I'm just back from a rental firm that hires flying kit to film schools and weekend pilots. They want a five-inch FPV quadcopter with digital video and satellite positioning, because lost craft cost them as much as broken ones. We'd build 300 a year.

Their customers crash. A broken arm must be changed at the field with hand keys, without soldering. Propellers go fastest, several sets per craft each season. The craft lands on grit and damp grass, but isn't flown in rain.

**Flight**
- Six-cell pack, 25.2 V full, up to 250 g, about 75 x 40 mm, held by a 20 mm strap.
- An action camera of up to 160 g, on the usual three-finger mount with an M5 bolt.
- 16.3 N of static thrust from each rotor at full throttle, which is used in short bursts.
- No more than 520 g without the pack and the action camera.

**Transport**
- Their cases have a space of 340 x 300 x 80 mm for each craft, with propellers and antennas fitted.

**What it must fit**
- The pack has an XT60 plug. Customers push it home with up to 60 N, many times a day.
- Their video system: a camera 20 mm wide with M2 side threads, and a 9 W transmitter, 33.5 x 33.5 x 13 mm, with M2 threads on a 20 mm square. Two 5.8 GHz antennas with U.FL leads.
- Spares they stock: motors with four M3 on a 16 mm circle, flight boards with M3 on a 30.5 mm square, propellers with a 5 mm bore.
- Pilots set the flight camera anywhere from 15 to 45 degrees up, without taking the nose apart.

**Price**
They'll pay about 600 euros a craft, and they expect crash spares cheap enough to throw away.

# The design

**What the craft has to carry**

With about 465 g for the craft, a 250 g pack and a 160 g camera, take-off mass is 875 g, or 8.6 N. Four rotors at 16.3 N give 65 N, seven and a half times the weight. Hovering is therefore easy on the structure, and three other loads size it: full thrust at an arm's end, the 60 N push on the battery plug, and crashes.

**Fitting four discs round a narrow body**

Five-inch propellers sweep 130 mm. A square layout with a 225 mm motor diagonal puts the motors 159 mm apart, so each disc comes within 14.5 mm of the centreline. At blade height the camera cage reaches 15 mm to each side and the transmitter's supports 18.5 mm, so the blades would strike the supports. The largest square that the 300 mm case allows has 170 mm spacing. It clears, but its arms reach 120 mm instead of 112 and would bend about a third more.

I choose a wide X: motors at 88 mm to each side and 70 mm fore and aft. The discs stay 23 mm from the centreline, and front and rear discs clear each other by 10 mm.

**Arms that can be thrown away**

A one-piece frame is stiffer and has fewer screws, but one broken arm then means stripping the whole craft. I use four separate 5 mm arms between a 2.5 mm bottom plate and a 2.5 mm middle plate. Each has two M3 screws: the inner one pulls into a press nut in the middle plate, the outer one into a standoff. The root is notched round a stack screw's head, and the notch opens inward, so the arm slides out. One front and one rear shape serve both sides, turned over.

The price decides the sheet. Carbon-epoxy is much stiffer, but plates and arms are what customers break, so I take phenolic laminate for the arms and bottom plate, routed. Three hundred sets a year don't justify press tools. At the arm's neck, 66.5 mm from the motor, full thrust gives 16.3 x 66.5 = 1,084 N mm on 14.9 x 5²/6 = 62 mm³, or 17.5 MPa, which phenolic bears. Stiffness is the price paid. With a modulus of about 7 GPa and 83 mm free, the tip rises some 3 mm at full throttle. Carrying about 50 g, it would ring near 50 Hz, inside the band the flight controller steers by, where filters only add lag.

Lid and deck are routed from FR4 glass-epoxy, because the 60 N plug push bends them behind the middle standoffs. If the rear standoffs pass half of it down, the deck's weakest section sees 30 x 37.5 = 1,125 N mm on 14.8 x 2.5²/6 = 15.4 mm³, or 73 MPa. The 2 mm lid is weakest beside the plug, with 30 x 10 = 300 N mm on 5.9 x 2²/6 = 3.9 mm³, or 76 MPa. Both are high for phenolic many times a day, but glass-epoxy breaks in bending only at some 350 MPa. Thicker phenolic would lift everything that stands on the deck; FR4 keeps the heights and adds 7 g.

**Rotors**

Ideal power for 16.3 N through a 130 mm disc is 16.3^1.5 / √(2 x 1.2 x 0.0133) = about 370 W. A 1950 rpm/V stator gives 4.9 N mm an ampere, so 0.196 N m at 40 A. At 29,600 rpm that is 607 W. The propeller must turn 61 % of it into ideal power, which is plausible but needs a thrust stand.

I buy the wound 23 x 7 mm stator, the magnets and the bearings, and make the base, bell, flux ring, shaft and washer. A complete bought motor saves labour, but a bent shaft or bell then scraps the copper and magnets too. Base and bell are 7075 aluminium, turned and milled; the flux ring is turned mild steel. Each 0.41 g magnet pulls outward with about 50 N at speed (0.00041 x 3,100² x 0.0127). It sits inside the ring, so steel carries that and not glue.

Two 684 bearings carry a 4 mm journal of hardened 420 stainless. A washer on the shaft's end squeezes an O-ring by 0.2 mm, for an estimated 17 N of preload. Thrust pulls the shaft upward with 16.3 N, which leaves the upper bearing 0.7 N on an estimate. A deeper squeeze or a spring washer must be worked out.

Propellers are moulded polycarbonate in two hands. With 1,200 fitted a year, and several times that in spares, they are the one item that earns a mould.

**Camera and nose**

Two milled 7075 cheeks form the cage. Printed ones would be cheaper, but the M3 threads run 0.8 mm from the inner face. Inside each cheek lies a 2.5 mm plate of 6061 with a pivot hole and an arc slot for the camera's second screw. Slotting the cheek itself would save a part, but a worn slot would then cost a milled cheek.

Silicone pads, 1.2 mm thick and squeezed by 0.2, hold the tilt by friction. Even with its centre 5 mm off the pivot, a 12.5 g camera needs only 0.6 N mm. The screw heads show through the cheeks' windows, so tilt is set from outside.

**Printed fittings**

Skids, nose bumper, action camera mount, side covers, transmitter supports and tail are PA12, printed in powder. Seven shapes at this volume don't pay for moulds, and powder needs no supports under their hooks and hollows. PA12 passes on more shock than a rubbery plastic would. Covers and tail grip the standoffs with crush ribs and need no screws of their own.

**Power, radio and leads**

The speed controller and flight controller sit on grommets on the 30.5 mm square. At 20 A a motor, two 1.2 milliohm transistors conduct in each bridge, so the board loses 4 x 20² x 0.0024 = 3.8 W; at 40 A it loses 15 W, and half as much again when hot. Full throttle asks 160 A of a 60 A plug, so it is for bursts only. A 680 µF, 35 V capacitor sits by the battery pads.

The transmitter stands 7 mm above the deck, which lets the two 4 mm battery leads run beneath it. Three 1.7 mm leads from each motor lie along the arm under a guard with a 7 x 2.5 mm channel. The positioning module goes in the tail, because the strapped pack and its plug leave no open place for it on the lid.

**Putting it together and taking it apart**

The post screws stand up through the bottom plate as dowels. Arms and deck drop over them, and the standoffs spin on. Motors, skids and leads follow, then boards, transmitter, covers, tail and cage. The nose bumper follows, then the lid comes down over the XT60, and the mount and propellers go on last.

To change an arm, I undo four motor and skid screws, lift the taped guard and undo two root screws. The motor stays on its leads. Windows in the bottom plate let a key reach the stack screws.

**Check against the brief**

- Thrust, 16.3 N a rotor: to be tested. The arms bear it at 17.5 MPa, but their softness is the main doubt in this design: they must change to carbon-epoxy before release.
- Mass, 520 g: met by estimate, at about 465 g; the first craft must be weighed.
- Case, 340 x 300 x 80 mm: met, at about 306 x 272 x 70 mm over propellers and antennas.
- Pack and strap: met. The pad is 87 mm long and the slots are 21.5 mm.
- Action camera: fingers and M5 bolt fit; the printed mount's crash strength is to be tested.
- Plug force, 60 N: met by calculation for a single push. Shared equally, it puts 73 MPa on the deck and 76 MPa on the lid, at most a quarter of the glass-epoxy's strength. The deck is the stiffer and takes rather more than half, but even the whole push would bring them only to 146 and 153 MPa. Fatigue at the holes is still to be worked out.
- Tilt, 15 to 45 degrees: met; the slot's ends are the stops.
- Stocked video gear, motors, boards and propellers: met on the stated patterns. The transmitter's 9 W fills its 9 V, 1 A supply, which needs a reserve, and its cooling must be worked out.
- Arm change without soldering: met, with six screws.
- Crashes: not shown; the frame needs an impact sum and drop tests.
- Lost craft: reception in the tail is to be tested. A thrown pack silences the module, and a beeper with its own cell isn't in the model yet.
- Grit and damp grass: to be tested. The motors are open, with only bearing shields, and the boards need a lacquer that isn't specified yet.
- Full-throttle bursts: heating of plug and board to be tested. At 2.7 times the plug's rating, a burst limit must be set in the controller.
- Price: not costed; the parts list, with carbon-epoxy arms, must be priced. Separate arms and printed fittings serve it.

design.py (build123d, millimetres) builds the pieces and their assembly, and ends with product, the parts list, where each made piece names the folder of its shop programs. Its other words: bodies: what moves as one, the first standing still; joins: how the copies of a body hold; joints: a tree, each at 0 in the pose drawn; holds_by: the pair that keeps a setting, or hand, or load; stops: copies that meet at the end of a range; cables: drawn only; order: each copy with the way it comes from, and how far; show: about six seconds of the product at work; yearly: how many are made in a year; spec: the ratings, loads, sizes and flows of such a product; drives: what moves each axis; tools: tool points with their payload; balances: it walks, flies, swims or balances. Part 1 of 2:

FILE: design.py
"""The nose points to -y and the craft's left side to +x. Outlines are lists of corners, (x, y, radius)."""
import math

from build123d import *


# ---------------------------------------------------------------- layout
MOTOR_X, MOTOR_Y = 88, 70
REACH = math.hypot(MOTOR_X, MOTOR_Y)
SPLAY = math.degrees(math.atan2(MOTOR_Y, MOTOR_X))
# corner: side in x, side in y, hand (1 turns anticlockwise from above), heading of a blade at rest
ROTORS = {"front right": (-1, -1, 1, 88), "front left": (1, -1, -1, 93), "rear left": (1, 1, 1, 32), "rear right": (-1, 1, -1, 26)}

ARM_T, PLATE_T, TOP_T, PAD_T = 5, 2.5, 2, 2.5
STANDOFF_D, STANDOFF_L, FRONT_STANDOFF_L = 5, 25, 20
ARM_Z = 7
BOTTOM_Z = ARM_Z - PLATE_T
MIDDLE_Z = ARM_Z + ARM_T
DECK_Z = MIDDLE_Z + PLATE_T
TOP_Z = DECK_Z + STANDOFF_L
ROOF_Z = TOP_Z + TOP_T

M2_HOLE, M25_HOLE, M3_HOLE = 2.2, 2.7, 3.2
PRESS_NUT_HOLE, KNURL_D, KNURL_TEETH = 4.2, 4.7, 12  # M3 broaching nut for laminates, KF2 pattern
POST_X = 12.5
FRONT_POST, MID_POST, REAR_POST = (POST_X, -25), (14.5, 25), (POST_X, 82)
ROOT_SCREW = (18.7, 7)
FOOT_SCREW = (POST_X, -68)
MOUNT_SCREWS = [(POST_X, -32), (POST_X, -64)]
STACK = 30.5  # standard square of a 30 mm flight stack
STACK_SCREW = (STACK / 2, STACK / 2)
MOTOR_PCD = 16  # standard motor face, 4 x M3
BAY_Y, VTX_PITCH = 49.75, 20  # standard 20 mm square of a video transmitter
PEG_X, PEG_D, PEG_HOLE = 15, 2.7, 3
XT60_Y, XT60_SCREW_X, XT60_PIN_X = 72, 10.5, 3.6

BOTTOM_HALF = [(6, -72, 3), (9, -74.6, 2), (15, -74.6, 2.5), (17, -70, 4), (17, -64, 3), (14.3, -59, 12), (14.3, -42, 5), (17.3, -38.5, 2), (17.5, -29, 6),
               (25.2, -15, 5), (24.2, -7, 30), (24.2, 7, 30), (25.2, 13.5, 5), (21, 23, 12), (17, 29.6, 4)]
NOSE_SLOTS = [[(3, -64.6, 1.1), (8.6, -59, 2), (8.6, -49.5, 1.1), (3, -49.5, 1.1)],
              [(3, -47.6, 1.1), (8.6, -42, 2), (8.6, -32, 1.1), (3, -33, 1.1)]]
NOSE_HOLE, SPARE_D = (14.2, -36.5), 2
STACK_WINDOW = [(7.2, 14.8, 1.1), (14.5, 12, 2), (18.2, 13, 1.1), (18.2, 16.6, 1.5), (14.5, 19.4, 1.5)]
END_WINDOW_HALF = [(2.6, 15.6, 1.1), (6.2, 21.2, 1.3)]
STRAP_WINDOW_HALF = [(0, 5, 2.5), (2.6, 3.5, 1.5), (11.5, 3.5, 1.1), (6.8, 9.6, 2)]
CENTRE_HOLE = 2.5

MIDDLE_HALF = [(16, -29.5, 3), (17.5, -22, 5), (23.8, -13, 5), (23.8, 13, 5), (18.2, 21, 5), (17.5, 30, 2), (18.6, 33, 2), (18.6, 36.5, 2), (13.8, 41, 6),
               (13.8, 57, 6), (18.2, 61.3, 1.5), (18.2, 69, 8), (16.2, 79, 8), (15.6, 86.3, 2), (8.8, 86.3, 1.5), (8.2, 81.3, 2), (4, 80.5, 2), (2, 78.2, 2)]
DECK_WINDOW_HALF = [(8, -11, 3), (8, 11, 3), (5.5, 13.5, 3), (5.5, 22, 2)]
LEAD_SLOT_HALF = [(4.2, 33, 1.2), (4.2, 55.3, 1.2)]
REAR_SLOT = [(3, 59.5, 1.1), (6, 59.5, 1.1), (9.6, 70, 3), (9, 75, 1.1), (3, 74, 1.1)]
DECK_SPARE = (7.2, 44.5)

TOP_HALF = [(8.3, -25.8, 1.5), (10, -27.9, 1.5), (15, -27.9, 2), (16.4, -22, 5), (16.4, 19, 4), (17.8, 22.5, 3), (17.8, 27, 3), (13.7, 31, 5),
            (13.7, 73, 4), (16.5, 77, 2), (16.5, 80.5, 3), (15, 85.7, 2), (9.5, 85.7, 1.5), (7.8, 82, 1.5)]
STRAP_FROM, STRAP_TO = -1.5, 20  # for a standard 20 mm battery strap
STRAP_SLOT = [(10.2, STRAP_FROM, 1.1), (12.8, STRAP_FROM, 1.1), (12.8, STRAP_TO, 1.1), (10.2, STRAP_TO, 1.1)]
VENT_PAIRS = [[(3, -3.2, 1.05), (3, -18.6, 1.05), (9, -13, 1.1)],
              [(4.6, 26, 1.1), (8.2, 26, 1.1), (7.4, 40, 3), (6, 44.6, 1.05), (4, 40, 3)]]
VENT_HALVES = [[(1.3, -2.5, 1.2), (1.3, 9, 1.2)], [(1.3, 12.5, 1.2), (1.3, 25, 1.2)],
               [(0, 41.5, 1.05), (3.6, 51.5, 1.5), (1.4, 54.6, 1), (1.4, 58.4, 0.8), (3.6, 61, 1.1), (1.6, 63.2, 1.5)]]
PAD_HALF = [(13, -21.2, 1), (15.4, -18.8, 1), (15.4, STRAP_FROM - 0.5, 1), (7, STRAP_FROM - 0.5, 1), (7, STRAP_TO + 0.8, 1), (11, STRAP_TO + 1.4, 1), (11, 28, 1), (12.6, 30.5, 1), (12.6, 66, 1)]
XT60_HALF_W, XT60_HALF_D, XT60_PLAY = 7.9, 4.1, 0.15  # XT60 panel plug

# ---------------------------------------------------------------- arms: x runs out along the arm from the motor's axis
ARM_WAIST = 6.5
ARM_PAD_HALF = [(-15.5, ARM_WAIST, 12), (-8.5, 11.3, 5), (-2.5, 11.3, 2), (0, 9.8, 2), (2.5, 11.3, 2), (8.5, 11.3, 4), (11.5, 8.9, 4), (15, 8, 4), (24, 0, 2.5)]
ARM_WINDOW_HALF = [(11, 4.6, 1.2), (19.5, 0, 1.2)]
ARM_CENTRE_HOLE = 7
ROOT_GAP, ROOT_NOTCH = 0.05, 6.4  # roots butt together and pass round the stack screw's head
GUARD_L, GUARD_W, GUARD_H, GUARD_WAY, GUARD_DEEP, GUARD_AT = 45, 10, 3.5, 7, 2.5, -49
SLEEVE_L, SLEEVE_W, SLEEVE_H, SLEEVE_WALL, SLEEVE_RISE = 11, 7.6, 2.8, 0.4, 9
LEAD_D, LEAD_PITCH = 1.7, 1.9  # 20 AWG silicone wire

SKID_HALF = [(-6.4, 0, 3), (-1.9, 4.2, 4), (-1, 9, 2), (1, 13.6, 2), (8.5, 13.9, 5), (12, 11.4, 4), (16, 10.5, 5), (27.2, 0, 5)]
SKID_BEVEL, SKID_SOLE, SKID_TOP, SKID_FLOOR, SKID_WELL, SKID_HEEL = 4, 0.84, 11.6, 2, 6.6, 11.5
PRINT_PLAY = 0.3

# ---------------------------------------------------------------- motor, z from the arm's top
BASE_D, BASE_T, BASE_ARM, BASE_NOOK = 23, 3.5, 6.2, 3.2
STATOR_SEAT_D, TUBE_BORE, TUBE_TOP = 12.4, 7.8, 15
STATOR_D, STATOR_H, STATOR_BORE, STATOR_Z, TEETH = 23, 7, 11, 7, 12
BEARING_BORE, BEARING_D, BEARING_W, LOW_BEARING_Z = 4, 9, 4, 0.5  # 684
BOND, PRESS, RING_PRESS, BEARING_PRESS, LEAD_IN = 0.04, 0.02, 0.05, 0.01, 0.3
AIR_GAP, MAGNET_T, MAGNET_H, MAGNET_ARC, POLES = 0.3, 1.7, 7, 21, 14
BELL_D = 29
RING_BORE = STATOR_D + 2 * (AIR_GAP + MAGNET_T)
RING_Z, RING_TOP, SPIGOT_Z = 5.6, 16.6, 14
COMB_Z, COMB_TOOTH, COMB_PLAY = 12, 0.9, 0.05  # teeth under the bell's spigot guide the ring on, and space the magnets
BELL_HOLLOW_D, BELL_CEILING, BELL_TOP, BELL_PAD_D = 25.2, 16.6, 20, 12.5
BELL_CROWN = [(BELL_D / 2, 17.9), (13.6, 18.6), (BELL_PAD_D / 2 + 0.3, 19.7), (BELL_PAD_D / 2, BELL_TOP)]
SPOKES, SPOKE_TURN, SPOKE_BEVEL_Z = 5, 60, 19
BELL_WINDOW = [(6.2, 0, 2.2), (7.6, -3.4, 4), (11.1, -5.7, 1.1), (12.4, 0, 10), (11.1, 5.7, 1.1), (7.6, 3.4, 4)]
BELL_FORK = [(9.3, 0, 0.55), (12.1, -1.35, 0.55), (12.1, 1.35, 0.55)]
SHAFT_D, SHAFT_PROUD, SHAFT_THREAD = 5, 14, 9  # M5 propeller shaft
JOURNAL_D, NECK_D, PILOT_D = 3.99, 4.004, 4.98  # slides in the lower bearing; k5 in the upper; centres the propeller
SHOULDER_D, COLLAR_D, COLLAR_Z = 5.4, 7.5, 15.5
SHAFT_HOLLOW_D, SHAFT_HOLLOW, KEEPER_TAP, KEEPER_DRILL = 2.5, 12, 4.6, 5.6
WASHER_T, CORD, CORD_SQUEEZE = 1, 1, 0.2
# The keeper washer seats on the shaft's end and squeezes an O-ring against the lower inner ring: some 17 N of preload on both bearings
SHAFT_END = LOW_BEARING_Z - CORD + CORD_SQUEEZE
PUTTY_T, PUTTY_ARC = 0.9, 15  # its amount and place are found for each rotor on the balancing machine

# ---------------------------------------------------------------- propeller 5152
HUB_D, HUB_H, HUB_BORE, HUB_DRAFT, BLADES, BLADE_EDGE, PITCH = 13.4, 7, 5, 1, 3, 0.5, 132
# radius; trailing edge and leading edge across the blade; height of the chord's middle; share of the pitch, which eases off toward the hub; thickness
BLADE = [(3.4, -5.3, 5.3, 3.4, 0.04, 2.8), (8.5, -4.9, 5.3, 3.5, 0.21, 2.5), (14, -5.7, 6.6, 3.5, 0.41, 2.2), (20, -6, 7.6, 3.4, 0.62, 2),
         (27, -5.5, 8.1, 3.5, 0.8, 1.8), (34, -4.6, 8.2, 3.7, 0.93, 1.55), (41, -3.7, 7.8, 4, 1, 1.4), (48, -3.1, 6.9, 4.3, 1, 1.3),
         (54, -2.7, 5.7, 4.5, 1, 1.2), (59, -2.4, 4.3, 4.65, 1, 1.1), (63, -2.25, 2.6, 4.7, 1, 1.05), (65, -1.9, 0.7, 4.7, 1, 1)]  # edges and tips thick enough to fill
HUB_CORES, HUB_CORE_D, HUB_CORE_DEEP = 6, 1.8, 4.5
BLADE_CAMBER = 0.05
NUT_H, NUT_FLANGE_D, NUT_STEEL, NUT_RING_D, NUT_RING_H = 6.5, 11.4, 4.6, 6.8, 1.6

# ---------------------------------------------------------------- camera cage: corners are (y, z) on the craft
CHEEK_X, CHEEK_T, CHEEK_SKIN, CHEEK_EDGE, CHEEK_STEP = 10.2, 4.8, 1.5, 0.6, 1.2
LUG_Z = DECK_Z + FRONT_STANDOFF_L
CHEEK = [(-21.8, LUG_Z, 0.8), (-21.8, TOP_Z, 0.8), (-28.8, TOP_Z, 1.6), (-29.9, ROOF_Z, 0.8), (-68.5, ROOF_Z, 6), (-76, 35.5, 14), (-79.6, 26, 12), (-79.4, 21, 1.5),
         (-73.6, 17, 2.5), (-72, ARM_Z, 1.5), (-61, ARM_Z, 0.8), (-61, 12.6, 2), (-58.6, 15.5, 3), (-58, 19.5, 4), (-47.5, 32.5, 7), (-37, 34, 7), (-32.4, 29.5, 0.8),
         (-29.6, 29.5, 0.8), (-29.6, LUG_Z, 1.6)]
CHEEK_RECESS = [(-50.6, 34.5, 1.6), (-68.5, 34.5, 2), (-72.6, 27, 2), (-66.2, 19.8, 1.6), (-65.4, 14.4, 1.6), (-50.6, 14.4, 1.6)]
CHEEK_RELIEF = [(-68.4, 46, 1.6), (-84, 46, 1.6), (-84, 15.5, 1.6), (-68.4, 15.5, 1.6)]
CHEEK_WINDOW = [(-58.4, 33.6, 1.6), (-67, 33.6, 2), (-71, 27, 2), (-65.5, 23, 2), (-58.4, 23, 2)]
PLATE_SCREWS, SCREW_SINK = [(-55, 31.8), (-62.3, 17.6)], 0.6
SCREW_POCKETS = [[(-51.2, 30.6, 1.1), (-53.6, 34.6, 1.6), (-57.5, 34.6, 1.1), (-57.5, 28.4, 1.6)],
                 [(-59.9, 14.8, 1.1), (-59.9, 20.6, 2), (-64.6, 20.6, 2), (-68.4, 15.2, 1.1)]]
CHEEK_GROOVES, GROOVE_W, GROOVE_DEEP = [((-70.5, 20.8), (-74.8, 24)), ((-71.6, 17.9), (-72.2, 18.9)), ((-35.4, 36.4), (-38.6, 36.8)), ((-44, 35.4), (-46.4, 35.2))], 1, 0.6
CHEEK_TAP, CHEEK_DRILL, FOOT_TAP, FOOT_DRILL = 4.75, 5.5, 5.8, 6.6
CAMERA_PLATE_T, INSERT_T, INSERT_SQUEEZE = 2.5, 1.2, 0.2
CAMERA_PLATE = [(-51, 34.2, 1.5), (-68.3, 34.2, 2), (-72.2, 27, 2), (-65.9, 19.9, 2), (-65.1, 14.7, 1.6), (-59.6, 14.7, 1.5), (-59, 20, 4), (-51, 29.6, 2)]
CAMERA_PLATE_HOLES, CAMERA_PLATE_HOLE_D = [(-66.2, 26), (-68.2, 28.2), (-59.8, 29)], 1.5
CAMERA_INSERT = [(-58, 34, 2), (-67.5, 34, 2), (-70.5, 27, 2), (-65, 21.5, 2), (-58.6, 21.5, 2)]
PIVOT, TILT, TILT_LOW, TILT_HIGH = (-62, 26), 25, 15, 45
TILT_PIN = (3.2, 4)  # second camera screw: ahead of the pivot and above it
CAMERA_W, CAMERA_BACK, CAMERA_FRONT, LENS_AT, LENS_D, GLASS_D = 20, 11, 5, 13, 19, 13  # standard 20 mm camera

# ---------------------------------------------------------------- printed fittings
MOUNT_HALF = [(6.5, -62.5, 1.5), (8.8, -67.4, 2.5), (15.6, -67.4, 3), (15.3, -60, 2), (16.5, -58, 2), (16.5, -38.5, 2), (15.3, -36.5, 2), (15.6, -28.8, 3), (9.5, -28.8, 2.5), (8, -31, 1.5)]
MOUNT_T, MOUNT_EAR, MOUNT_LIP = 2.6, 2, 1.6
FIN_T, FIN_GAP, FIN_R, FIN_BOLT, FIN_FROM, FIN_TO, FIN_HOLE = 3, 3.3, 7, (-50.5, 11.5), -34.5, -62, 5.5  # action camera fingers, M5 bolt
NUT_M5_AF, NUT_M5_H, FIN_BOSS_D, FIN_BOSS_H = 8, 2.5, 12, 1  # the left finger's pocket for the bolt's thin nut
BUMPER_HALF = [(6, -74, 3), (9, -77, 3), (16.3, -77, 3), (19, -71.5, 4), (19.6, -64.5, 1.5), (14, -61.3, 2), (8, -64.3, 2)]
BUMPER_Z, BUMPER_TOP, BUMPER_FLOOR = 1.3, 9, 1
SLEEVE_D = 7.6
COVER_X, COVER_WALL, COVER_LOW, COVER_EAVE, COVER_TOP = 23.5, 1.4, 18, 36.2, 38.8
COVER_PLAN = [(15.4, -29.2, 0), (17.8, -29.2, 1), (COVER_X, -22.5, 1), (COVER_X, 21, 1), (19.5, 25, 1), (15.4, 25, 0)]
COVER_ROOM = [(14, -27.7, 0), (17.2, -27.7, 0), (COVER_X - COVER_WALL, -22, 0), (COVER_X - COVER_WALL, 20.4, 0), (18.9, 23.6, 0), (14, 23.6, 0)]
COVER_HOLES, COVER_HOLE_X, COVER_HOLE_D, COVER_HOLE_PITCH = 5, 21.7, 1.7, 9.6
COVER_SLITS, SLIT_PITCH = 3, 3.8
COVER_SEAMS, SEAM_W, SEAM_DEEP = (21.5, 25, 34.6), 0.6, 0.3
COVER_BROW = (-22.5, 3.4)  # where the top begins to fall to the front, and by how much
BAY_X, BAY_TOP, BAY_HALF_L = 18.5, 37.3, 18.5
BAY_BEVEL, BAY_WINDOW = (28, 13.5), (22.5, 7.5)
BAY_LAND = 0.8  # the window's bevel ends on a land as thick as the thinnest wall that prints
BAY_SOLE = [(7.6, 10, 0), (13, 10, 0), (13, BAY_HALF_L, 0), (6.6, BAY_HALF_L, 1)]
BAY_FOOT_D, BAY_SOLE_T = 5, 1.5
RAIL_IN, RAIL_OUT = 4.7, 7
RAIL = [(81.4, 17, 1), (125, 19, 0), (125, 45, 0), (104.4, 45, 0), (104.4, 31, 0), (81.4, 31, 0)]
POCKET_X, POCKET_FROM, POCKET_TO, POCKET_Z, POCKET_WALL, POCKET_TOPS = 12, 86.6, 105.2, 30, 1.6, (45.5, 41)
POCKET_SHOULDER, TAIL_SEAMS = [(POCKET_X, 38, 0), (POCKET_X, 46, 0), (POCKET_X - 0.7, 46, 0)], (32, 35)
SPARE_SOCKET, SPARE_LEAN, SPARE_HOLE, SPARE_CAP = (0, 114.9, 32.7), 32, 6.5, 2  # for an SMA bulkhead
ANTENNA_AT, ANTENNA_WAY = (15.7, 114.4, 36.3), (0.56, 0.4, 0.725)
SOCKET_D, SOCKET_L, STEM_D, STEM_IN, STEM_OUT, CAP_D, CAP_L = 6.6, 21, 3.2, 11, 23, 15, 17
WEB_T, PLUG_WAY = 2.4, 2.6  # a U.FL plug, 2 x 2, passes between a socket's ribs and on through its floor
RIBS, RIB_R, RIB_GRIP = 4, 0.5, 0.3  # crush ribs that grip an antenna's stem, a standoff or a nut

# ---------------------------------------------------------------- electronics
BOARD_T, BOARD_HOLE = 1.6, 4
NUT_M3_H = 2.4
GROMMET_D, GROMMET_LOW, GROMMET_L = 6, 3.6, 7.6
GROMMET_Z = DECK_Z + NUT_M3_H
ESC_Z = GROMMET_Z + GROMMET_LOW
FC_Z = ESC_Z + GROMMET_L
ESC_X, ESC_Y, ESC_FRONT, ESC_REAR = 21.5, 20.5, -26, 25.8
ESC_HALF = [(8, ESC_FRONT, 1), (8, -ESC_Y, 1), (ESC_X, -ESC_Y, 3), (ESC_X, ESC_Y, 3), (10, ESC_Y, 1), (10, ESC_REAR, 1)]
ESC_PHASE_X, ESC_PHASE_YS, ESC_PHASE_SLOT = 20.7, (2.5, 7.1, 11.7), (3.2, 1.8)  # open to the edge: the leads are laid in from the side
ESC_BATTERY, ESC_BATTERY_SLOT, ESC_TEST_PAD, ESC_TEST_HOLE = (4, -23), (4.2, 2.6), (0, 14.8), 3.4
ESC_PLUG_X, STACK_PLUG_X, VIDEO_PLUG_X, RADIO_PLUG_X, GPS_PLUG_X = -2.4, -4.9, 6, 8.7, -8.7
FC_SIZE, FC_CORNER = 36.6, 2.5
CAPACITOR_D, CAPACITOR_L, CAPACITOR_Y, CAPACITOR_LEAD = 10, 16, ESC_FRONT, 0.8
VTX_SIZE, VTX_H, VTX_RISE = 33.5, 13, 7
VTX_Z = DECK_Z + VTX_RISE
XT60_UP, XT60_DOWN, XT60_CUP, XT60_FLANGE = 3.5, 8.5, 2.2, 3
GPS_SIZE = (20, 15, 5.5)  # the module that the tail's pocket is made for
RECEIVER_SIZE, AERIAL_Y, AERIAL_L = (11, 11, 3), 3.5, 5

UP = (Align.CENTER, Align.CENTER, Align.MIN)
DOWN = (Align.CENTER, Align.CENTER, Align.MAX)


# ---------------------------------------------------------------- outlines and patterns
def profile(corners, plane=Plane.XY):
    """A face through corners, each rounded to its radius."""
    spots, edges = [], []
    for before, (x, y, r), after in zip(corners[-1:] + corners, corners, corners[1:] + corners[:1]):
        p = Vector(x, y)
        a, b = (Vector(*before[:2]) - p).normalized(), (Vector(*after[:2]) - p).normalized()
        half = math.radians(a.get_angle(b)) / 2
        back = r / math.tan(half)
        spots.append((p + a * back, p + (a + b).normalized() * (r / math.sin(half) - r) if back > 1e-6 else None, p + b * back))
    for (start, middle, end), following in zip(spots, spots[1:] + spots[:1]):
        if middle is not None:
            edges.append(Edge.make_three_point_arc(start, middle, end))
        if (following[0] - end).length > 1e-6:
            edges.append(Edge.make_line(end, following[0]))
    face = Face(Wire(edges))
    return plane * (face if face.normal_at().Z > 0 else -face)


def level(z):
    return Plane.XY.offset(z)


def side(x):
    return Plane.YZ.offset(x)


def flipped(corners, sx=-1, sy=1):
    return [(sx * x, sy * y, *rest) for x, y, *rest in corners]


def whole(half):
    """An outline that is symmetric about the y axis."""
    return half + flipped([c for c in half[::-1] if c[0]])


def whole_along(half):
    """An outline that is symmetric about the x axis."""
    return half + flipped([c for c in half[::-1] if c[1]], 1, -1)


def pair(*spots):
    return [(s * x, y) for x, y in spots for s in (1, -1)]


def four(x, y):
    return pair((x, y), (x, -y))


def turned(corners, angle):
    c, s = math.cos(math.radians(angle)), math.sin(math.radians(angle))
    return [(x * c - y * s, x * s + y * c, *rest) for x, y, *rest in corners]


def shrunk(corners, factor, about):
    return [(about[0] + (x - about[0]) * factor, about[1] + (y - about[1]) * factor, r * factor) for x, y, r in corners]


def on_arm(x, y, *rest):
    """A place on the craft, as the rear left arm sees it."""
    return turned([(x - MOTOR_X, y - MOTOR_Y, *rest)], -SPLAY)[0]


def xt60_outline(more=0.0, y=0.0):
    w, d = XT60_HALF_W + more, XT60_HALF_D + more
    return [(w, y - d, 1.2), (w, y + d, 1.2), (-w, y + d, 3.4 + more), (-w, y - d, 3.4 + more)]


def tilt_pin(angle):
    """Where the second camera screw stands at that tilt."""
    y, z = turned([(-TILT_PIN[0], TILT_PIN[1])], -angle)[0]
    return PIVOT[0] + y, PIVOT[1] + z


MOTOR_SCREWS = turned([(MOTOR_PCD / 2, 0), (0, -MOTOR_PCD / 2), (0, MOTOR_PCD / 2), (-MOTOR_PCD / 2, 0)], 45)  # the outer two first
VTX_SCREWS = [(x, BAY_Y + y) for x, y in four(VTX_PITCH / 2, VTX_PITCH / 2)]
PEGS = [(x, BAY_Y + y) for x, y in four(PEG_X, STACK / 2)]
VENTS = [*VENT_PAIRS, *map(flipped, VENT_PAIRS), *map(whole, VENT_HALVES)]

# each routed plate: outline, windows, holes by diameter, thickness
BOTTOM_PLATE = (whole(BOTTOM_HALF),
                [*NOSE_SLOTS, *map(flipped, NOSE_SLOTS), *(flipped(STACK_WINDOW, *s) for s in four(1, 1)),
                 *(flipped(whole(w), 1, s) for w in (END_WINDOW_HALF, STRAP_WINDOW_HALF) for s in (1, -1))],
                {M3_HOLE: pair(FOOT_SCREW, FRONT_POST, MID_POST) + four(*ROOT_SCREW), CENTRE_HOLE: [(0, 0)], SPARE_D: pair(NOSE_HOLE)}, PLATE_T)
MIDDLE_PLATE = (whole(MIDDLE_HALF), [whole(DECK_WINDOW_HALF), whole(LEAD_SLOT_HALF), REAR_SLOT, flipped(REAR_SLOT)],
                {M3_HOLE: pair(FRONT_POST, MID_POST, REAR_POST) + four(*STACK_SCREW), PRESS_NUT_HOLE: four(*ROOT_SCREW), PEG_HOLE: PEGS,
                 M2_HOLE: VTX_SCREWS + pair(DECK_SPARE)}, PLATE_T)
TOP_PLATE = (whole(TOP_HALF), [*VENTS, STRAP_SLOT, flipped(STRAP_SLOT), xt60_outline(XT60_PLAY, XT60_Y)],
             {M3_HOLE: pair(FRONT_POST, MID_POST, REAR_POST), M25_HOLE: pair((XT60_SCREW_X, XT60_Y))}, TOP_T)


def arm_plate(post):
    x, y = on_arm(*STACK_SCREW)
    r = ROOT_NOTCH / 2
    root = [(-66.5, 6.9, 50), on_arm(16.5, 31.4, 1), on_arm(9, 29, 1.5), (x - 5, y + r, 1), (x + r, y + r, r), (x + r, y - r, r), (x - 6.5, y - r, 1),
            on_arm(12, ROOT_GAP, 1), on_arm(24.3, ROOT_GAP, 0.4), on_arm(24.4, 11.3, 22)]
    return (whole_along(ARM_PAD_HALF)[::-1] + root, [whole_along(ARM_WINDOW_HALF)],
            {M3_HOLE: [*MOTOR_SCREWS, on_arm(*ROOT_SCREW), on_arm(post[0], abs(post[1]))], ARM_CENTRE_HOLE: [(0, 0)]}, ARM_T)


FRONT_ARM, REAR_ARM = arm_plate(FRONT_POST), arm_plate(MID_POST)
BASE_CROSS = [c for k in range(4) for c in turned([(BASE_D / 2 + 1, -BASE_ARM / 2, 0), (BASE_D / 2 + 1, BASE_ARM / 2, 0), (7, BASE_ARM / 2, BASE_NOOK), (BASE_ARM / 2, 7, BASE_NOOK)], 45 + 90 * k)]


# ---------------------------------------------------------------- frame
def flat_piece(outline, windows, holes, thickness):
    with BuildPart() as plate:
        extrude(profile(outline), thickness)
        extrude([profile(w) for w in windows], thickness, mode=Mode.SUBTRACT)
        for d, spots in holes.items():
            with Locations(*spots):
                Hole(d / 2)
    return plate.part


def make_bottom_plate():
    return flat_piece(*BOTTOM_PLATE)


def make_middle_plate():
    return flat_piece(*MIDDLE_PLATE)


def make_top_plate():
    return flat_piece(*TOP_PLATE)


def make_front_arm():
    return flat_piece(*FRONT_ARM)


def make_rear_arm():
    return flat_piece(*REAR_ARM)


def make_battery_pad():
    return flat_piece(whole(PAD_HALF), VENTS, {}, PAD_T)


def make_wire_guard():
    with BuildPart() as guard:
        Box(GUARD_L, GUARD_W, GUARD_H, align=UP)
        Box(GUARD_L, GUARD_WAY, GUARD_DEEP, align=UP, mode=Mode.SUBTRACT)
    return guard.part


# ---------------------------------------------------------------- camera cage; x runs outward from each piece's inner face
def tilt_slot(width):
    with BuildSketch(Plane.YZ) as slot:
        with BuildLine(mode=Mode.PRIVATE) as way:
            ThreePointArc(*map(tilt_pin, (TILT_LOW, TILT, TILT_HIGH)))
        SlotArc(way.line.edge(), width)
    return slot.sketch


def make_left_cheek():
    x = POST_X - CHEEK_X
    with BuildPart() as cheek:
        extrude(profile(CHEEK, Plane.YZ), CHEEK_T)
        chamfer(cheek.faces().sort_by(Axis.X)[-1].edges(), CHEEK_EDGE)
        extrude(profile(CHEEK_RECESS, Plane.YZ), CHEEK_T - CHEEK_SKIN, mode=Mode.SUBTRACT)
        extrude(profile(CHEEK_RELIEF, Plane.YZ), CHEEK_STEP, mode=Mode.SUBTRACT)
        extrude(profile(CHEEK_WINDOW, Plane.YZ), CHEEK_T, mode=Mode.SUBTRACT)
        extrude([profile(p, side(CHEEK_T)) for p in SCREW_POCKETS], -SCREW_SINK, mode=Mode.SUBTRACT)
        with BuildSketch(side(CHEEK_T)):
            for a, b in CHEEK_GROOVES:
                SlotCenterPoint((Vector(a) + Vector(b)) / 2, b, GROOVE_W)
        extrude(amount=-GROOVE_DEEP, mode=Mode.SUBTRACT)
        with Locations(Plane.YZ), Locations(*PLATE_SCREWS):
            Hole(M2_HOLE / 2)
        with Locations((x, FRONT_POST[1], TOP_Z)):
            Cylinder(M3_HOLE / 2, TOP_Z - LUG_Z, align=DOWN, mode=Mode.SUBTRACT)
        with Locations(*[(x, y, ROOF_Z) for _, y in MOUNT_SCREWS]):
            Cylinder(1.5, CHEEK_DRILL, align=DOWN, mode=Mode.SUBTRACT)
        with Locations((x, FOOT_SCREW[1], ARM_Z)):
            Cylinder(1.5, FOOT_DRILL, align=UP, mode=Mode.SUBTRACT)
    return cheek.part


def make_right_cheek():
    with BuildPart() as cheek:
        add(mirror(make_left_cheek(), Plane.YZ, mode=Mode.PRIVATE))
    return cheek.part


def make_camera_plate():
    with BuildPart() as plate:
        extrude(profile(CAMERA_PLATE, Plane.YZ), CAMERA_PLATE_T)
        extrude(tilt_slot(M2_HOLE), CAMERA_PLATE_T, dir=(1, 0, 0), mode=Mode.SUBTRACT)
        for d, spots in {M2_HOLE: [PIVOT], 2: PLATE_SCREWS, CAMERA_PLATE_HOLE_D: CAMERA_PLATE_HOLES}.items():
            with Locations(Plane.YZ), Locations(*spots):
                Hole(d / 2)
    return plate.part


def make_camera_insert():
    with BuildPart() as insert:
        extrude(profile(CAMERA_INSERT, Plane.YZ), INSERT_T)
        extrude(tilt_slot(M2_HOLE), INSERT_T, dir=(1, 0, 0), mode=Mode.SUBTRACT)
        with Locations(Plane.YZ), Locations(PIVOT):
            Hole(M2_HOLE / 2)
    return insert.part


# ---------------------------------------------------------------- printed fittings
def gripping_bore(d, length):
    """The room for a rod that is pushed in from z = 0 downward: crush ribs, and a lead-in."""
    with BuildPart() as bore:
        with BuildSketch():
            Circle((d + PRINT_PLAY) / 2)
            with PolarLocations(d / 2 - RIB_GRIP + RIB_R, RIBS):
                RegularPolygon(RIB_R, 3, rotation=180, mode=Mode.SUBTRACT)
        extrude(amount=-length)
        Cone(d / 2 - RIB_GRIP - 0.1, d / 2 + 0.5, 1.2, align=DOWN)
    return bore.part


def make_skid():
    outline = whole_along(SKID_HALF)
    with BuildPart() as skid:
        loft([profile(shrunk(outline, SKID_SOLE, (6, 0))), profile(outline, level(SKID_BEVEL))], ruled=True)
        extrude(profile(outline, level(SKID_BEVEL)), SKID_TOP - SKID_BEVEL)
        extrude(profile([(SKID_HEEL, 0, 0), (30, 0, 0), (30, 5, 0)], Plane.XZ), 20, both=True, mode=Mode.SUBTRACT)
        with BuildSketch(level(ARM_Z)):
            add(profile(whole_along(ARM_PAD_HALF)))
            offset(amount=PRINT_PLAY)
            with Locations((-9, 0)):
                Rectangle(21, 40)
        extrude(amount=ARM_T, mode=Mode.SUBTRACT)
        with Locations(*MOTOR_SCREWS[:2]):
            Hole(M3_HOLE / 2)
            Cone(SKID_WELL / 2 + 0.8, SKID_WELL / 2, ARM_Z - SKID_FLOOR, align=UP, mode=Mode.SUBTRACT)
    return skid.part


def make_nose_bumper():
    outline = whole(BUMPER_HALF)
    with BuildPart() as bumper:
        loft([profile(shrunk(outline, 0.87, (0, -66)), level(BUMPER_Z)), profile(outline, level(BOTTOM_Z - 0.5))], ruled=True)
        extrude(profile(outline, level(BOTTOM_Z - 0.5)), BUMPER_TOP - BOTTOM_Z + 0.5)
        with BuildSketch(level(BOTTOM_Z)):
            add(profile(whole(BOTTOM_HALF)))
            offset(amount=PRINT_PLAY)
            with Locations((0, -60)):
                Rectangle(34 + 2 * PRINT_PLAY, 16)
        extrude(amount=BUMPER_TOP, mode=Mode.SUBTRACT)
        with Locations(*pair(FOOT_SCREW)):
            Hole(M3_HOLE / 2)
            Cylinder(3.2, BOTTOM_Z - BUMPER_FLOOR, align=UP, mode=Mode.SUBTRACT)
    return bumper.part


NUT_MOUTH = Plane((FIN_GAP + 1.5 * FIN_T + FIN_BOSS_H, *FIN_BOLT), x_dir=(0, 1, 0), z_dir=(1, 0, 0))


def make_action_mount():
    y, z = FIN_BOLT
    pitch = FIN_T + FIN_GAP
    with BuildPart() as mount:
        extrude(profile(whole(MOUNT_HALF)), MOUNT_T)
        extrude(profile(whole(MOUNT_HALF)), -MOUNT_LIP)
        Box(2 * (CHEEK_X + CHEEK_T + PRINT_PLAY), 200, MOUNT_LIP, align=DOWN, mode=Mode.SUBTRACT)
        for end, way in ((-38, Align.MIN), (-58.5, Align.MAX)):
            with Locations((0, end, 0)):
                Box(40, 20, MOUNT_LIP, align=(Align.CENTER, way, Align.MAX), mode=Mode.SUBTRACT)
        with BuildSketch(*[side(k * pitch) for k in (-1, 0, 1)]):
            add(profile([(FIN_FROM, MOUNT_T, 0), (y - 1.5, z + 14.5, FIN_R), (FIN_TO, MOUNT_T, 0)]))
            with Locations(FIN_BOLT):
                Circle(FIN_HOLE / 2, mode=Mode.SUBTRACT)
        extrude(amount=FIN_T / 2, both=True)
        with Locations(NUT_MOUTH):
            Cone(FIN_BOSS_D / 2, FIN_BOSS_D / 2 - 0.3, FIN_BOSS_H, align=DOWN)
        with BuildSketch(NUT_MOUTH):
            RegularPolygon((NUT_M5_AF + PRINT_PLAY) / 2, 6, major_radius=False)
            with PolarLocations(NUT_M5_AF / 2 - RIB_GRIP + RIB_R, 6, 30):
                RegularPolygon(RIB_R, 3, rotation=180, mode=Mode.SUBTRACT)
        extrude(amount=-NUT_M5_H, mode=Mode.SUBTRACT)
        with Locations(*[(a, b, MOUNT_EAR) for a, b in pair(*MOUNT_SCREWS)]):
            Hole(M3_HOLE / 2)
            Cylinder(3.6, MOUNT_T, align=UP, mode=Mode.SUBTRACT)
    return mount.part


def side_cover(usb_window):
    across = Plane.XZ
    inside, (brow, fall) = COVER_X - COVER_WALL, COVER_BROW
    slope = lambda top: profile([(brow, top, 0), (brow, 42, 0), (-30, 42, 0), (-30, top - fall, 0)], Plane.YZ)
    bores = {length: gripping_bore(STANDOFF_D, length) for length in (FRONT_STANDOFF_L, STANDOFF_L)}
    with BuildPart() as cover:
        extrude(profile(COVER_PLAN, level(COVER_LOW)), COVER_TOP - COVER_LOW)
        extrude(profile([(COVER_X + 1, COVER_EAVE - 0.5, 0), (COVER_X + 1, 42, 0), (17, 42, 0), (17, COVER_TOP + 0.3, 0)], across), 40, both=True, mode=Mode.SUBTRACT)
        extrude(profile([(-30, COVER_LOW + 4, 0), (-30, COVER_LOW - 1, 0), (-24, COVER_LOW - 1, 0)], Plane.YZ), 30, mode=Mode.SUBTRACT)
        extrude(slope(COVER_TOP), 30, both=True, mode=Mode.SUBTRACT)
        with Locations(*[(COVER_X, 0, z) for z in COVER_SEAMS]):
            Box(2 * SEAM_DEEP, 60, SEAM_W, mode=Mode.SUBTRACT)
        with BuildPart(mode=Mode.SUBTRACT):
            extrude(profile(COVER_ROOM, level(COVER_LOW)), COVER_TOP - COVER_LOW)
            extrude(profile([(13, 17, 0), (inside + 1, 17, 0), (inside + 1, COVER_EAVE - 1.4, 0), (16.8, COVER_TOP - 1.1, 0), (16.8, 42, 0), (13, 42, 0)], across), 40, both=True, mode=Mode.INTERSECT)
            extrude(slope(COVER_TOP - COVER_WALL), 30, both=True, mode=Mode.SUBTRACT)
        with Locations((16.3, (STRAP_FROM + STRAP_TO) / 2, COVER_TOP)):  # lets the battery strap by
            Box(6, STRAP_TO - STRAP_FROM, 8, mode=Mode.SUBTRACT)
        with Locations((COVER_HOLE_X, -1, COVER_TOP)), GridLocations(1, COVER_HOLE_PITCH, 1, COVER_HOLES):
            Cylinder(COVER_HOLE_D / 2, 4, align=DOWN, mode=Mode.SUBTRACT)
        with Locations(*[Location((20.9, -25.5, 25 + k * SLIT_PITCH), (0, 0, 50)) for k in range(COVER_SLITS)]):
            Box(4.5, 4, 0.9, mode=Mode.SUBTRACT)
        if usb_window:  # room for a USB-C plug
            with BuildSketch(side(COVER_X)), Locations((0, FC_Z + BOARD_T + 1.6)):
                RectangleRounded(12.6, 6.6, 2)
            extrude(amount=-2, mode=Mode.SUBTRACT)
        for (x, y), length, tie in ((FRONT_POST, FRONT_STANDOFF_L, (16.6, -28.2)), (MID_POST, STANDOFF_L, (18.4, 24.4))):
            with Locations((x, y, DECK_Z)):
                Cylinder(SLEEVE_D / 2, length, align=UP)
            with BuildSketch(level(COVER_LOW + 4)):
                SlotCenterPoint(((x + tie[0]) / 2, (y + tie[1]) / 2), tie, 1.6)
            extrude(amount=LUG_Z - COVER_LOW - 5)
            with Locations(*from_below([(x, y)], DECK_Z)):
                add(bores[length], mode=Mode.SUBTRACT)
    return cover.part


def make_left_cover():
    return side_cover(usb_window=True)


def make_right_cover():
    with BuildPart() as cover:
        add(mirror(side_cover(usb_window=False), Plane.YZ, mode=Mode.PRIVATE))
    return cover.part


def make_bay_side():
    """Cradles one edge of the video transmitter, whose screws clamp its feet; its origin is the middle of the bay, on the deck."""
    plan = whole_along([(11, BAY_HALF_L, 0.5), (16, BAY_HALF_L, 1), (BAY_X, BAY_HALF_L - 1.8, 1)])
    room, middle = VTX_SIZE + 2 * PRINT_PLAY, VTX_RISE + VTX_H / 2
    screws = [(VTX_PITCH / 2, s * VTX_PITCH / 2) for s in (1, -1)]
    with BuildPart() as piece:
        extrude(profile(plan), BAY_TOP - DECK_Z)
        Box(25.6, 50, VTX_RISE, align=UP, mode=Mode.SUBTRACT)
        with BuildSketch(), Locations(*screws):
            SlotCenterPoint((1.5, 0), (0, 0), BAY_FOOT_D)
        extrude(amount=VTX_RISE)
        extrude([profile(flipped(BAY_SOLE, 1, s)) for s in (1, -1)], BAY_SOLE_T)
        with Locations(*screws):
            Cylinder(M2_HOLE / 2 + 0.1, VTX_RISE, align=UP, mode=Mode.SUBTRACT)
        with BuildSketch(level(VTX_RISE)):
            RectangleRounded(room, room, 3)
        extrude(amount=VTX_H + PRINT_PLAY, mode=Mode.SUBTRACT)
        for x, size in ((BAY_X, BAY_BEVEL), (room / 2 + BAY_LAND, BAY_WINDOW), (room / 2, BAY_WINDOW)):
            with BuildSketch(side(x)), Locations((0, middle - 0.5)):
                Rectangle(*size)
        loft(ruled=True, mode=Mode.SUBTRACT)
        with Locations((PEG_X, 0)), GridLocations(1, STACK, 1, 2):
            Cylinder(PEG_D / 2, PLATE_T, align=DOWN)
        chamfer(piece.edges().group_by(Axis.Z)[0], LEAD_IN)
    return piece.part


def antenna_plane(s):
    """At the mouth of an antenna socket, with z along the antenna and y level."""
    (x, y, z), (a, b, c) = ANTENNA_AT, ANTENNA_WAY
    way = Vector(s * a, b, c)
    return Plane((s * x, y, z), x_dir=way.cross(way.cross(Vector(0, 0, 1))), z_dir=way)


def make_tail():
    box = whole([(POCKET_X, POCKET_FROM, 0.8), (POCKET_X, POCKET_TO - 1.8, 1), (POCKET_X - 1.8, POCKET_TO, 1)])
    cap = Plane(Location(SPARE_SOCKET, (-SPARE_LEAN, 0, 0)))
    stem_bore, post_bore = gripping_bore(STEM_D, STEM_IN), gripping_bore(STANDOFF_D, STANDOFF_L)
    with BuildPart() as tail:
        # two rails, which meet behind in a leaning U
        extrude(profile(whole([(RAIL_OUT, -60, 0), (RAIL_OUT, RAIL_OUT, RAIL_OUT)]), cap), -50)
        extrude(profile(RAIL, Plane.YZ), 2 * RAIL_OUT, both=True, mode=Mode.INTERSECT)
        # pocket, on gussets
        extrude(profile(box, level(POCKET_Z)), POCKET_TOPS[0] - POCKET_Z)
        extrude(profile([(POCKET_FROM, POCKET_TOPS[0], 0), (POCKET_TO, POCKET_TOPS[1], 0), (POCKET_TO, 50, 0), (POCKET_FROM, 50, 0)], Plane.YZ), 20, both=True, mode=Mode.SUBTRACT)
        for s in (1, -1):
            extrude(profile(flipped(POCKET_SHOULDER, s), Plane.XZ), POCKET_TO, both=True, mode=Mode.SUBTRACT)
            extrude(profile(flipped([(6, 83.5, 0), (POST_X, 82, 0), (POCKET_X - 0.4, 88, 0), (6, 88, 0)], s), level(21)), TOP_Z - 22)
            extrude(profile([(POCKET_FROM + 0.5, 22, 0), (POCKET_TO - 4, POCKET_Z + 0.5, 0), (POCKET_FROM + 0.5, POCKET_Z + 0.5, 0)], side(s * 9.2)), 2.6, both=True)
            with Locations(*[(s * POCKET_X, POCKET_TO, z) for z in TAIL_SEAMS]):
                Box(2 * SEAM_DEEP, 32, SEAM_W, mode=Mode.SUBTRACT)
            # an antenna's socket runs right into the rail, and a web stays it
            mouth = antenna_plane(s)
            with Locations(mouth):
                Cylinder(SOCKET_D / 2, SOCKET_L, align=DOWN)
            extrude(profile([(0, -5, 0), (0, 2 - SOCKET_L, 0), (-7.5, -11, 0)], Plane(mouth.origin, x_dir=mouth.x_dir, z_dir=-mouth.y_dir)), WEB_T / 2, both=True)
        with Locations((0, (POCKET_TO + 78) / 2, 10)):
            Box(2 * RAIL_IN, POCKET_TO - 78, POCKET_Z + POCKET_WALL - 10, align=UP, mode=Mode.SUBTRACT)
        extrude(profile(whole([(RAIL_IN, -8, 0), (RAIL_IN, RAIL_IN, RAIL_IN)]), cap.offset(-SPARE_CAP)), -25, mode=Mode.SUBTRACT)
        with Locations(cap):
            Cylinder(SPARE_HOLE / 2, SPARE_CAP, align=DOWN, mode=Mode.SUBTRACT)
        for at, (width, length, _) in ((GPS_AT, GPS_SIZE), (RECEIVER_AT, RECEIVER_SIZE)):
            with Locations(at):
                Box(width + 2 * PRINT_PLAY, length + 2 * PRINT_PLAY, 20, align=UP, mode=Mode.SUBTRACT)
        with Locations((0, POCKET_FROM, POCKET_Z)):
            Box(2 * RAIL_IN, 6, 10.5, align=UP, mode=Mode.SUBTRACT)
        with Locations(antenna_plane(1), antenna_plane(-1)):
            add(stem_bore, mode=Mode.SUBTRACT)
            with Locations((0, 0, -STEM_IN)):
                Box(PLUG_WAY, PLUG_WAY, SOCKET_L - STEM_IN + 2, align=DOWN, mode=Mode.SUBTRACT)
        with Locations(*from_below(pair(REAR_POST), DECK_Z)):
            Cylinder(SLEEVE_D / 2 + 0.2, STANDOFF_L, align=DOWN)
            add(post_bore, mode=Mode.SUBTRACT)
    return tail.part


# ---------------------------------------------------------------- motor; turned outlines are (radius, z)
TUBE_R, SEAT_R, RING_R = (STATOR_BORE - BOND) / 2, (BEARING_D - BEARING_PRESS) / 2, RING_BORE / 2
BASE_OUTSIDE = [(BASE_D / 2, 0), (BASE_D / 2, BASE_T), (STATOR_SEAT_D / 2, BASE_T), (STATOR_SEAT_D / 2, STATOR_Z), (TUBE_R, STATOR_Z), (TUBE_R, TUBE_TOP - LEAD_IN), (TUBE_R - LEAD_IN, TUBE_TOP)]
BASE_TOP_SEAT = [(SEAT_R + LEAD_IN, TUBE_TOP), (SEAT_R, TUBE_TOP - LEAD_IN), (SEAT_R, TUBE_TOP - BEARING_W), (TUBE_BORE / 2, TUBE_TOP - BEARING_W)]
BASE_LOW_SEAT = [(SEAT_R + LEAD_IN, 0), (SEAT_R, LEAD_IN), (SEAT_R, LOW_BEARING_Z + BEARING_W), (TUBE_BORE / 2, LOW_BEARING_Z + BEARING_W)]
COMB_R, SPIGOT_R = RING_R - COMB_PLAY, RING_R + RING_PRESS / 2
BELL_SPIGOT = [(COMB_R - LEAD_IN, COMB_Z), (COMB_R, COMB_Z + LEAD_IN), (COMB_R, SPIGOT_Z), (SPIGOT_R, SPIGOT_Z + LEAD_IN), (SPIGOT_R, RING_TOP), (BELL_D / 2, RING_TOP)]
SHAFT_TOP, NECK_Z = BELL_TOP + SHAFT_PROUD, TUBE_TOP - BEARING_W
SHAFT_LOW = [(JOURNAL_D / 2 - LEAD_IN, SHAFT_END), (JOURNAL_D / 2, SHAFT_END + LEAD_IN), (JOURNAL_D / 2, NECK_Z - LEAD_IN), (NECK_D / 2, NECK_Z), (NECK_D / 2, TUBE_TOP),
             (SHOULDER_D / 2, TUBE_TOP), (SHOULDER_D / 2, COLLAR_Z), (COLLAR_D / 2, COLLAR_Z)]

SHAFT_HIGH = [(COLLAR_D / 2, BELL_CEILING), ((SHAFT_D + PRESS) / 2, BELL_CEILING), ((SHAFT_D + PRESS) / 2, BELL_TOP - LEAD_IN), (PILOT_D / 2, BELL_TOP), (PILOT_D / 2, SHAFT_TOP - 0.5), (PILOT_D / 2 - 0.5, SHAFT_TOP)]
BELL_OPENINGS = [turned(w, 360 / SPOKES * (k + shift)) for w, shift in ((BELL_WINDOW, 0), (BELL_FORK, 0.5)) for k in range(SPOKES)]


def section(points):
    """Half of a round piece's section."""
    return profile([(r, z, 0) for r, z in points], Plane.XZ)


def make_motor_base():
    with BuildPart() as base:
        revolve(section(BASE_OUTSIDE + BASE_TOP_SEAT + BASE_LOW_SEAT[::-1]), Axis.Z)
        extrude(profile(BASE_CROSS), TUBE_TOP, mode=Mode.INTERSECT)
        with Locations(*MOTOR_SCREWS):
            Cylinder(1.5, BASE_T, align=UP, mode=Mode.SUBTRACT)
    return base.part


def make_bell():
    r = SHAFT_D / 2
    with BuildPart() as bell:
        revolve(section(BELL_SPIGOT + BELL_CROWN + [(r, BELL_TOP), (r, BELL_CEILING + LEAD_IN), (r + LEAD_IN, BELL_CEILING), (BELL_HOLLOW_D / 2, BELL_CEILING), (BELL_HOLLOW_D / 2, COMB_Z)]), Axis.Z)
        extrude([profile(w, level(BELL_CEILING)) for w in BELL_OPENINGS], BELL_TOP, mode=Mode.SUBTRACT)
        extrude([profile(w, level(SPOKE_BEVEL_Z)) for w in BELL_OPENINGS[:SPOKES]], BELL_TOP - SPOKE_BEVEL_Z + 0.1, taper=-45, mode=Mode.SUBTRACT)
        with BuildSketch(level(COMB_Z)):
            Circle(BELL_D / 2)
            with PolarLocations(COMB_R, POLES, 180 / POLES):
                Rectangle(4, COMB_TOOTH, mode=Mode.SUBTRACT)
        extrude(amount=SPIGOT_Z - COMB_Z, mode=Mode.SUBTRACT)
    return bell.part


def make_flux_ring():
    with BuildPart() as ring:
        revolve(section([(RING_R, RING_Z), (BELL_D / 2, RING_Z), (BELL_D / 2, RING_TOP), (RING_R + LEAD_IN, RING_TOP), (RING_R, RING_TOP - LEAD_IN)]), Axis.Z)
    return ring.part


def make_shaft():
    with BuildPart() as shaft:
        revolve(section([(0, SHAFT_END), *SHAFT_LOW, *SHAFT_HIGH, (0, SHAFT_TOP)]), Axis.Z)
        with Locations((0, 0, SHAFT_END)):
            Cylinder(1, KEEPER_DRILL, align=UP, mode=Mode.SUBTRACT)
        with Locations((0, 0, SHAFT_TOP)):
            Cylinder(SHAFT_HOLLOW_D / 2, SHAFT_HOLLOW, align=DOWN, mode=Mode.SUBTRACT)
    return shaft.part


def make_stator():
    with BuildPart() as core:
        with BuildSketch(level(STATOR_Z)):
            Circle(STATOR_D / 2)
            Circle(10.6, mode=Mode.SUBTRACT)
            with PolarLocations(11, TEETH, 180 / TEETH):
                Rectangle(2, 1.4, mode=Mode.SUBTRACT)
            with PolarLocations(8.8, TEETH):
                Rectangle(4.4, 2)
            Circle(7)
            Circle(STATOR_BORE / 2, mode=Mode.SUBTRACT)
        extrude(amount=STATOR_H)
    return core.part


def make_winding():
    middle = STATOR_Z + STATOR_H / 2
    with BuildPart() as coil:
        for x, width, height in ((7.2, 3.4, 10), (8.2, 3.9, 10.6), (9.3, 4.4, 10.2)):
            with BuildSketch(side(x)), Locations((0, middle)):
                RectangleRounded(width, height, 1.4)
                Rectangle(2, STATOR_H, mode=Mode.SUBTRACT)
            extrude(amount=1.15)
    with BuildPart() as winding:
        with PolarLocations(0, TEETH):
            add(coil.part)
        revolve(section([(6.8, 5.7), (7.6, 5.7), (7.6, 6.6), (6.8, 6.6)]), Axis.Z)
    return winding.part


def make_magnet():
    low, r = SPIGOT_Z - MAGNET_H, RING_R - BOND / 2
    with BuildPart() as magnet:
        revolve(section([(RING_R - MAGNET_T, low), (r, low), (r, SPIGOT_Z), (RING_R - MAGNET_T, SPIGOT_Z)]), Axis.Z, MAGNET_ARC)
    return magnet.part


def make_balance_putty():
    top = SPIGOT_Z - MAGNET_H
    with BuildPart() as putty:
        revolve(section([(RING_R, RING_Z), (RING_R, top), (RING_R - PUTTY_T, top), (RING_R - PUTTY_T, top - 0.6)]), Axis.Z, PUTTY_ARC)
    return putty.part


def tube(outside, bore, length):
    with BuildPart() as ring:
        Cylinder(outside / 2, length, align=UP)
        Hole(bore / 2)
    return ring.part


def make_o_ring():
    with BuildPart() as ring:
        Torus((BEARING_BORE + CORD) / 2, CORD / 2)
    return ring.part


def make_keeper_washer():
    return tube(SHOULDER_D, M2_HOLE, WASHER_T)


def make_bearing_inner():
    return tube(5.6, BEARING_BORE, BEARING_W)


def make_bearing_outer():
    r, lip = BEARING_D / 2, 3.7
    with BuildPart() as ring:
        revolve(section([(lip, 0), (r, 0), (r, BEARING_W), (lip, BEARING_W), (lip, BEARING_W - 0.3), (2.85, BEARING_W - 0.3), (2.85, 0.3), (lip, 0.3)]), Axis.Z)
    return ring.part


# ---------------------------------------------------------------- propellers
CHORD_STEPS = (0, 0.06, 0.17, 0.33, 0.5, 0.7, 0.85, 0.95, 1)


def blade_line(row, face, hand):
    """Points from the trailing to the leading edge: face 1 is the back, -1 the pressure side, 0 the mean line."""
    x, y0, y1, middle, share, thick = row
    rise = share * PITCH * (y1 - y0) / (2 * math.pi * x)
    points = []
    for t in CHORD_STEPS:
        swell = math.sin(math.pi * t ** 1.2) ** 0.5 if 0 < t < 1 else 0
        z = middle + rise * (t - 0.5) + 4 * t * (1 - t) * BLADE_CAMBER * (y1 - y0) * min(x / 14, 1)
        points.append(Vector(x, hand * (y0 + (y1 - y0) * t), z + face * (BLADE_EDGE + (thick - BLADE_EDGE) * swell) / 2))
    return points


def blade_section(row, hand):
    back, belly = blade_line(row, 1, hand), blade_line(row, -1, hand)
    nose = (back[-1] + belly[-1]) / 2 + Vector(0, hand * BLADE_EDGE / 3, 0)
    return Face(Wire([Edge.make_spline(back, parameters=CHORD_STEPS), Edge.make_three_point_arc(back[-1], nose, belly[-1]),
                      Edge.make_spline(belly, parameters=CHORD_STEPS), Edge.make_line(belly[0], back[0])]))


def propeller(hand):
    lean = HUB_H * math.tan(math.radians(HUB_DRAFT))
    with BuildPart() as blade:
        loft([blade_section(row, hand) for row in BLADE])
    with BuildPart() as prop:
        Cone(HUB_D / 2, HUB_D / 2 - lean, HUB_H, align=UP)
        with PolarLocations(0, BLADES):
            add(blade.part)
        Hole(HUB_BORE / 2)
        with PolarLocations((HUB_D + HUB_BORE) / 4, HUB_CORES, 180 / HUB_CORES):
            Cone(HUB_CORE_D / 2, HUB_CORE_D / 2 - lean, HUB_CORE_DEEP, align=UP, mode=Mode.SUBTRACT)
    return prop.part


def make_ccw_propeller():
    return propeller(1)


def make_cw_propeller():
    return propeller(-1)


# ---------------------------------------------------------------- boards
def make_speed_controller():
    with BuildPart() as board:
        with BuildSketch():
            add(profile(whole(ESC_HALF)))
            with Locations(*[spot for y in ESC_PHASE_YS for spot in four(ESC_PHASE_X, y)]):
                SlotOverall(*ESC_PHASE_SLOT, mode=Mode.SUBTRACT)
            with Locations(*pair(ESC_BATTERY)):
                SlotOverall(*ESC_BATTERY_SLOT, mode=Mode.SUBTRACT)
            with Locations(ESC_TEST_PAD):
                Circle(ESC_TEST_HOLE / 2, mode=Mode.SUBTRACT)
        extrude(amount=BOARD_T)
        with Locations(*four(*STACK_SCREW)):
            Hole(BOARD_HOLE / 2)
    return board.part


FC_OUTLINE = whole([(FC_SIZE / 2, -FC_SIZE / 2, FC_CORNER), (FC_SIZE / 2, FC_SIZE / 2, FC_CORNER)])


def make_flight_controller():
    with BuildPart() as board:
        extrude(profile(FC_OUTLINE), BOARD_T)
        with Locations(*four(*STACK_SCREW)):
            Hole(BOARD_HOLE / 2)
    return board.part


# ---------------------------------------------------------------- bought units
def make_camera():
    """Looks along -y from its pivot."""
    r = LENS_D / 2
    with BuildPart() as camera:
        with BuildSketch(Plane.XZ.offset(-CAMERA_BACK)):
            RectangleRounded(CAMERA_W, CAMERA_W, 3)
        extrude(amount=CAMERA_BACK + CAMERA_FRONT)
        barrel = [(0, CAMERA_FRONT, 0), (r - 0.8, CAMERA_FRONT, 0), (r - 0.8, LENS_AT - 3.5, 0), (r, LENS_AT - 3, 0), (r, LENS_AT, 0.8), (r - 2, LENS_AT, 0), (r - 2.2, LENS_AT - 0.6, 0),
                  (GLASS_D / 2, LENS_AT - 0.6, 0), (GLASS_D / 2, LENS_AT - 2, 0), (2, LENS_AT - 2, 0), (2, LENS_AT - 3, 0), (0, LENS_AT - 3, 0)]
        revolve(profile(flipped(barrel, 1, -1)), Axis.Y)
        with Locations((0, -LENS_AT, -r)):
            Box(1.8, 2.4, 3, mode=Mode.SUBTRACT)
        for s in (1, -1):
            with BuildSketch(side(s * CAMERA_W / 2)), Locations((0, 0), (-TILT_PIN[0], TILT_PIN[1])):
                Circle(1)
            extrude(amount=-s * 3.5, mode=Mode.SUBTRACT)
    return camera.part


def make_camera_glass():
    with BuildPart() as glass:
        revolve(profile([(0, 2 - LENS_AT, 0), (GLASS_D / 2, 2 - LENS_AT, 0), (GLASS_D / 2, 1.2 - LENS_AT, 0), (3, 0.4 - LENS_AT, 20), (0, 0.4 - LENS_AT, 0)]), Axis.Y)
    return glass.part


def make_transmitter():
    with BuildPart() as unit:
        with BuildSketch():
            RectangleRounded(VTX_SIZE, VTX_SIZE, 3)
        extrude(amount=VTX_H)
        with Locations((0, 0, VTX_H)), GridLocations(2.6, 1, 8, 1):
            Box(1.3, 27, 1, align=DOWN, mode=Mode.SUBTRACT)
        with GridLocations(VTX_SIZE, 1, 2, 1), Locations((0, 0, 4.5), (0, 0, 8)):
            Box(1, 24, 0.8, mode=Mode.SUBTRACT)
        with GridLocations(VTX_PITCH, VTX_PITCH, 2, 2):
            Cylinder(1, 4, align=UP, mode=Mode.SUBTRACT)
    return unit.part


def make_antenna():
    r, top = CAP_D / 2, STEM_OUT + CAP_L
    with BuildPart() as antenna:
        revolve(profile([(0, -STEM_IN, 0), (STEM_D / 2, -STEM_IN, 0), (STEM_D / 2, STEM_OUT - 2.5, 0), (2.6, STEM_OUT - 2.2, 0), (2.8, STEM_OUT, 0), (r - 2, STEM_OUT + 0.6, 1), (r, STEM_OUT + 3, 1),
                         (r, STEM_OUT + 6, 0), (r - 0.3, STEM_OUT + 6.3, 0), (r - 0.5, top, 1.2), (1.2, top, 0), (1.2, top - 0.5, 0), (0, top - 0.5, 0)], Plane.XZ), Axis.Z)
        with Locations((0, 0, top)), PolarLocations(r, 4):
            Box(2, 1.4, 8, align=DOWN, mode=Mode.SUBTRACT)
    return antenna.part


def make_xt60():
    """Its flange lies under the top plate, at z = 0."""
    with BuildPart() as plug:
        extrude(profile(xt60_outline(), level(-XT60_DOWN)), XT60_DOWN + XT60_UP)
        with BuildSketch():
            SlotCenterToCenter(2 * XT60_SCREW_X, 5.6)
        extrude(amount=-XT60_FLANGE)
        extrude(profile(xt60_outline(-0.8), level(XT60_UP)), -7.5, mode=Mode.SUBTRACT)
        for x, d in ((XT60_SCREW_X, 2.5), (XT60_PIN_X, 3.5)):
            with Locations(*pair((x, 0))):
                Hole(d / 2)
    return plug.part


def make_xt60_pin():
    low = -XT60_DOWN - XT60_CUP
    with BuildPart() as pin:
        revolve(profile([(0, low, 0), (2.1, low, 0), (2.1, -XT60_DOWN, 0), (1.75, -XT60_DOWN, 0), (1.75, XT60_UP - 1.2, 0.8), (0.7, XT60_UP - 1.2, 0), (0.7, -1, 0), (0, -1, 0)], Plane.XZ), Axis.Z)
    return pin.part
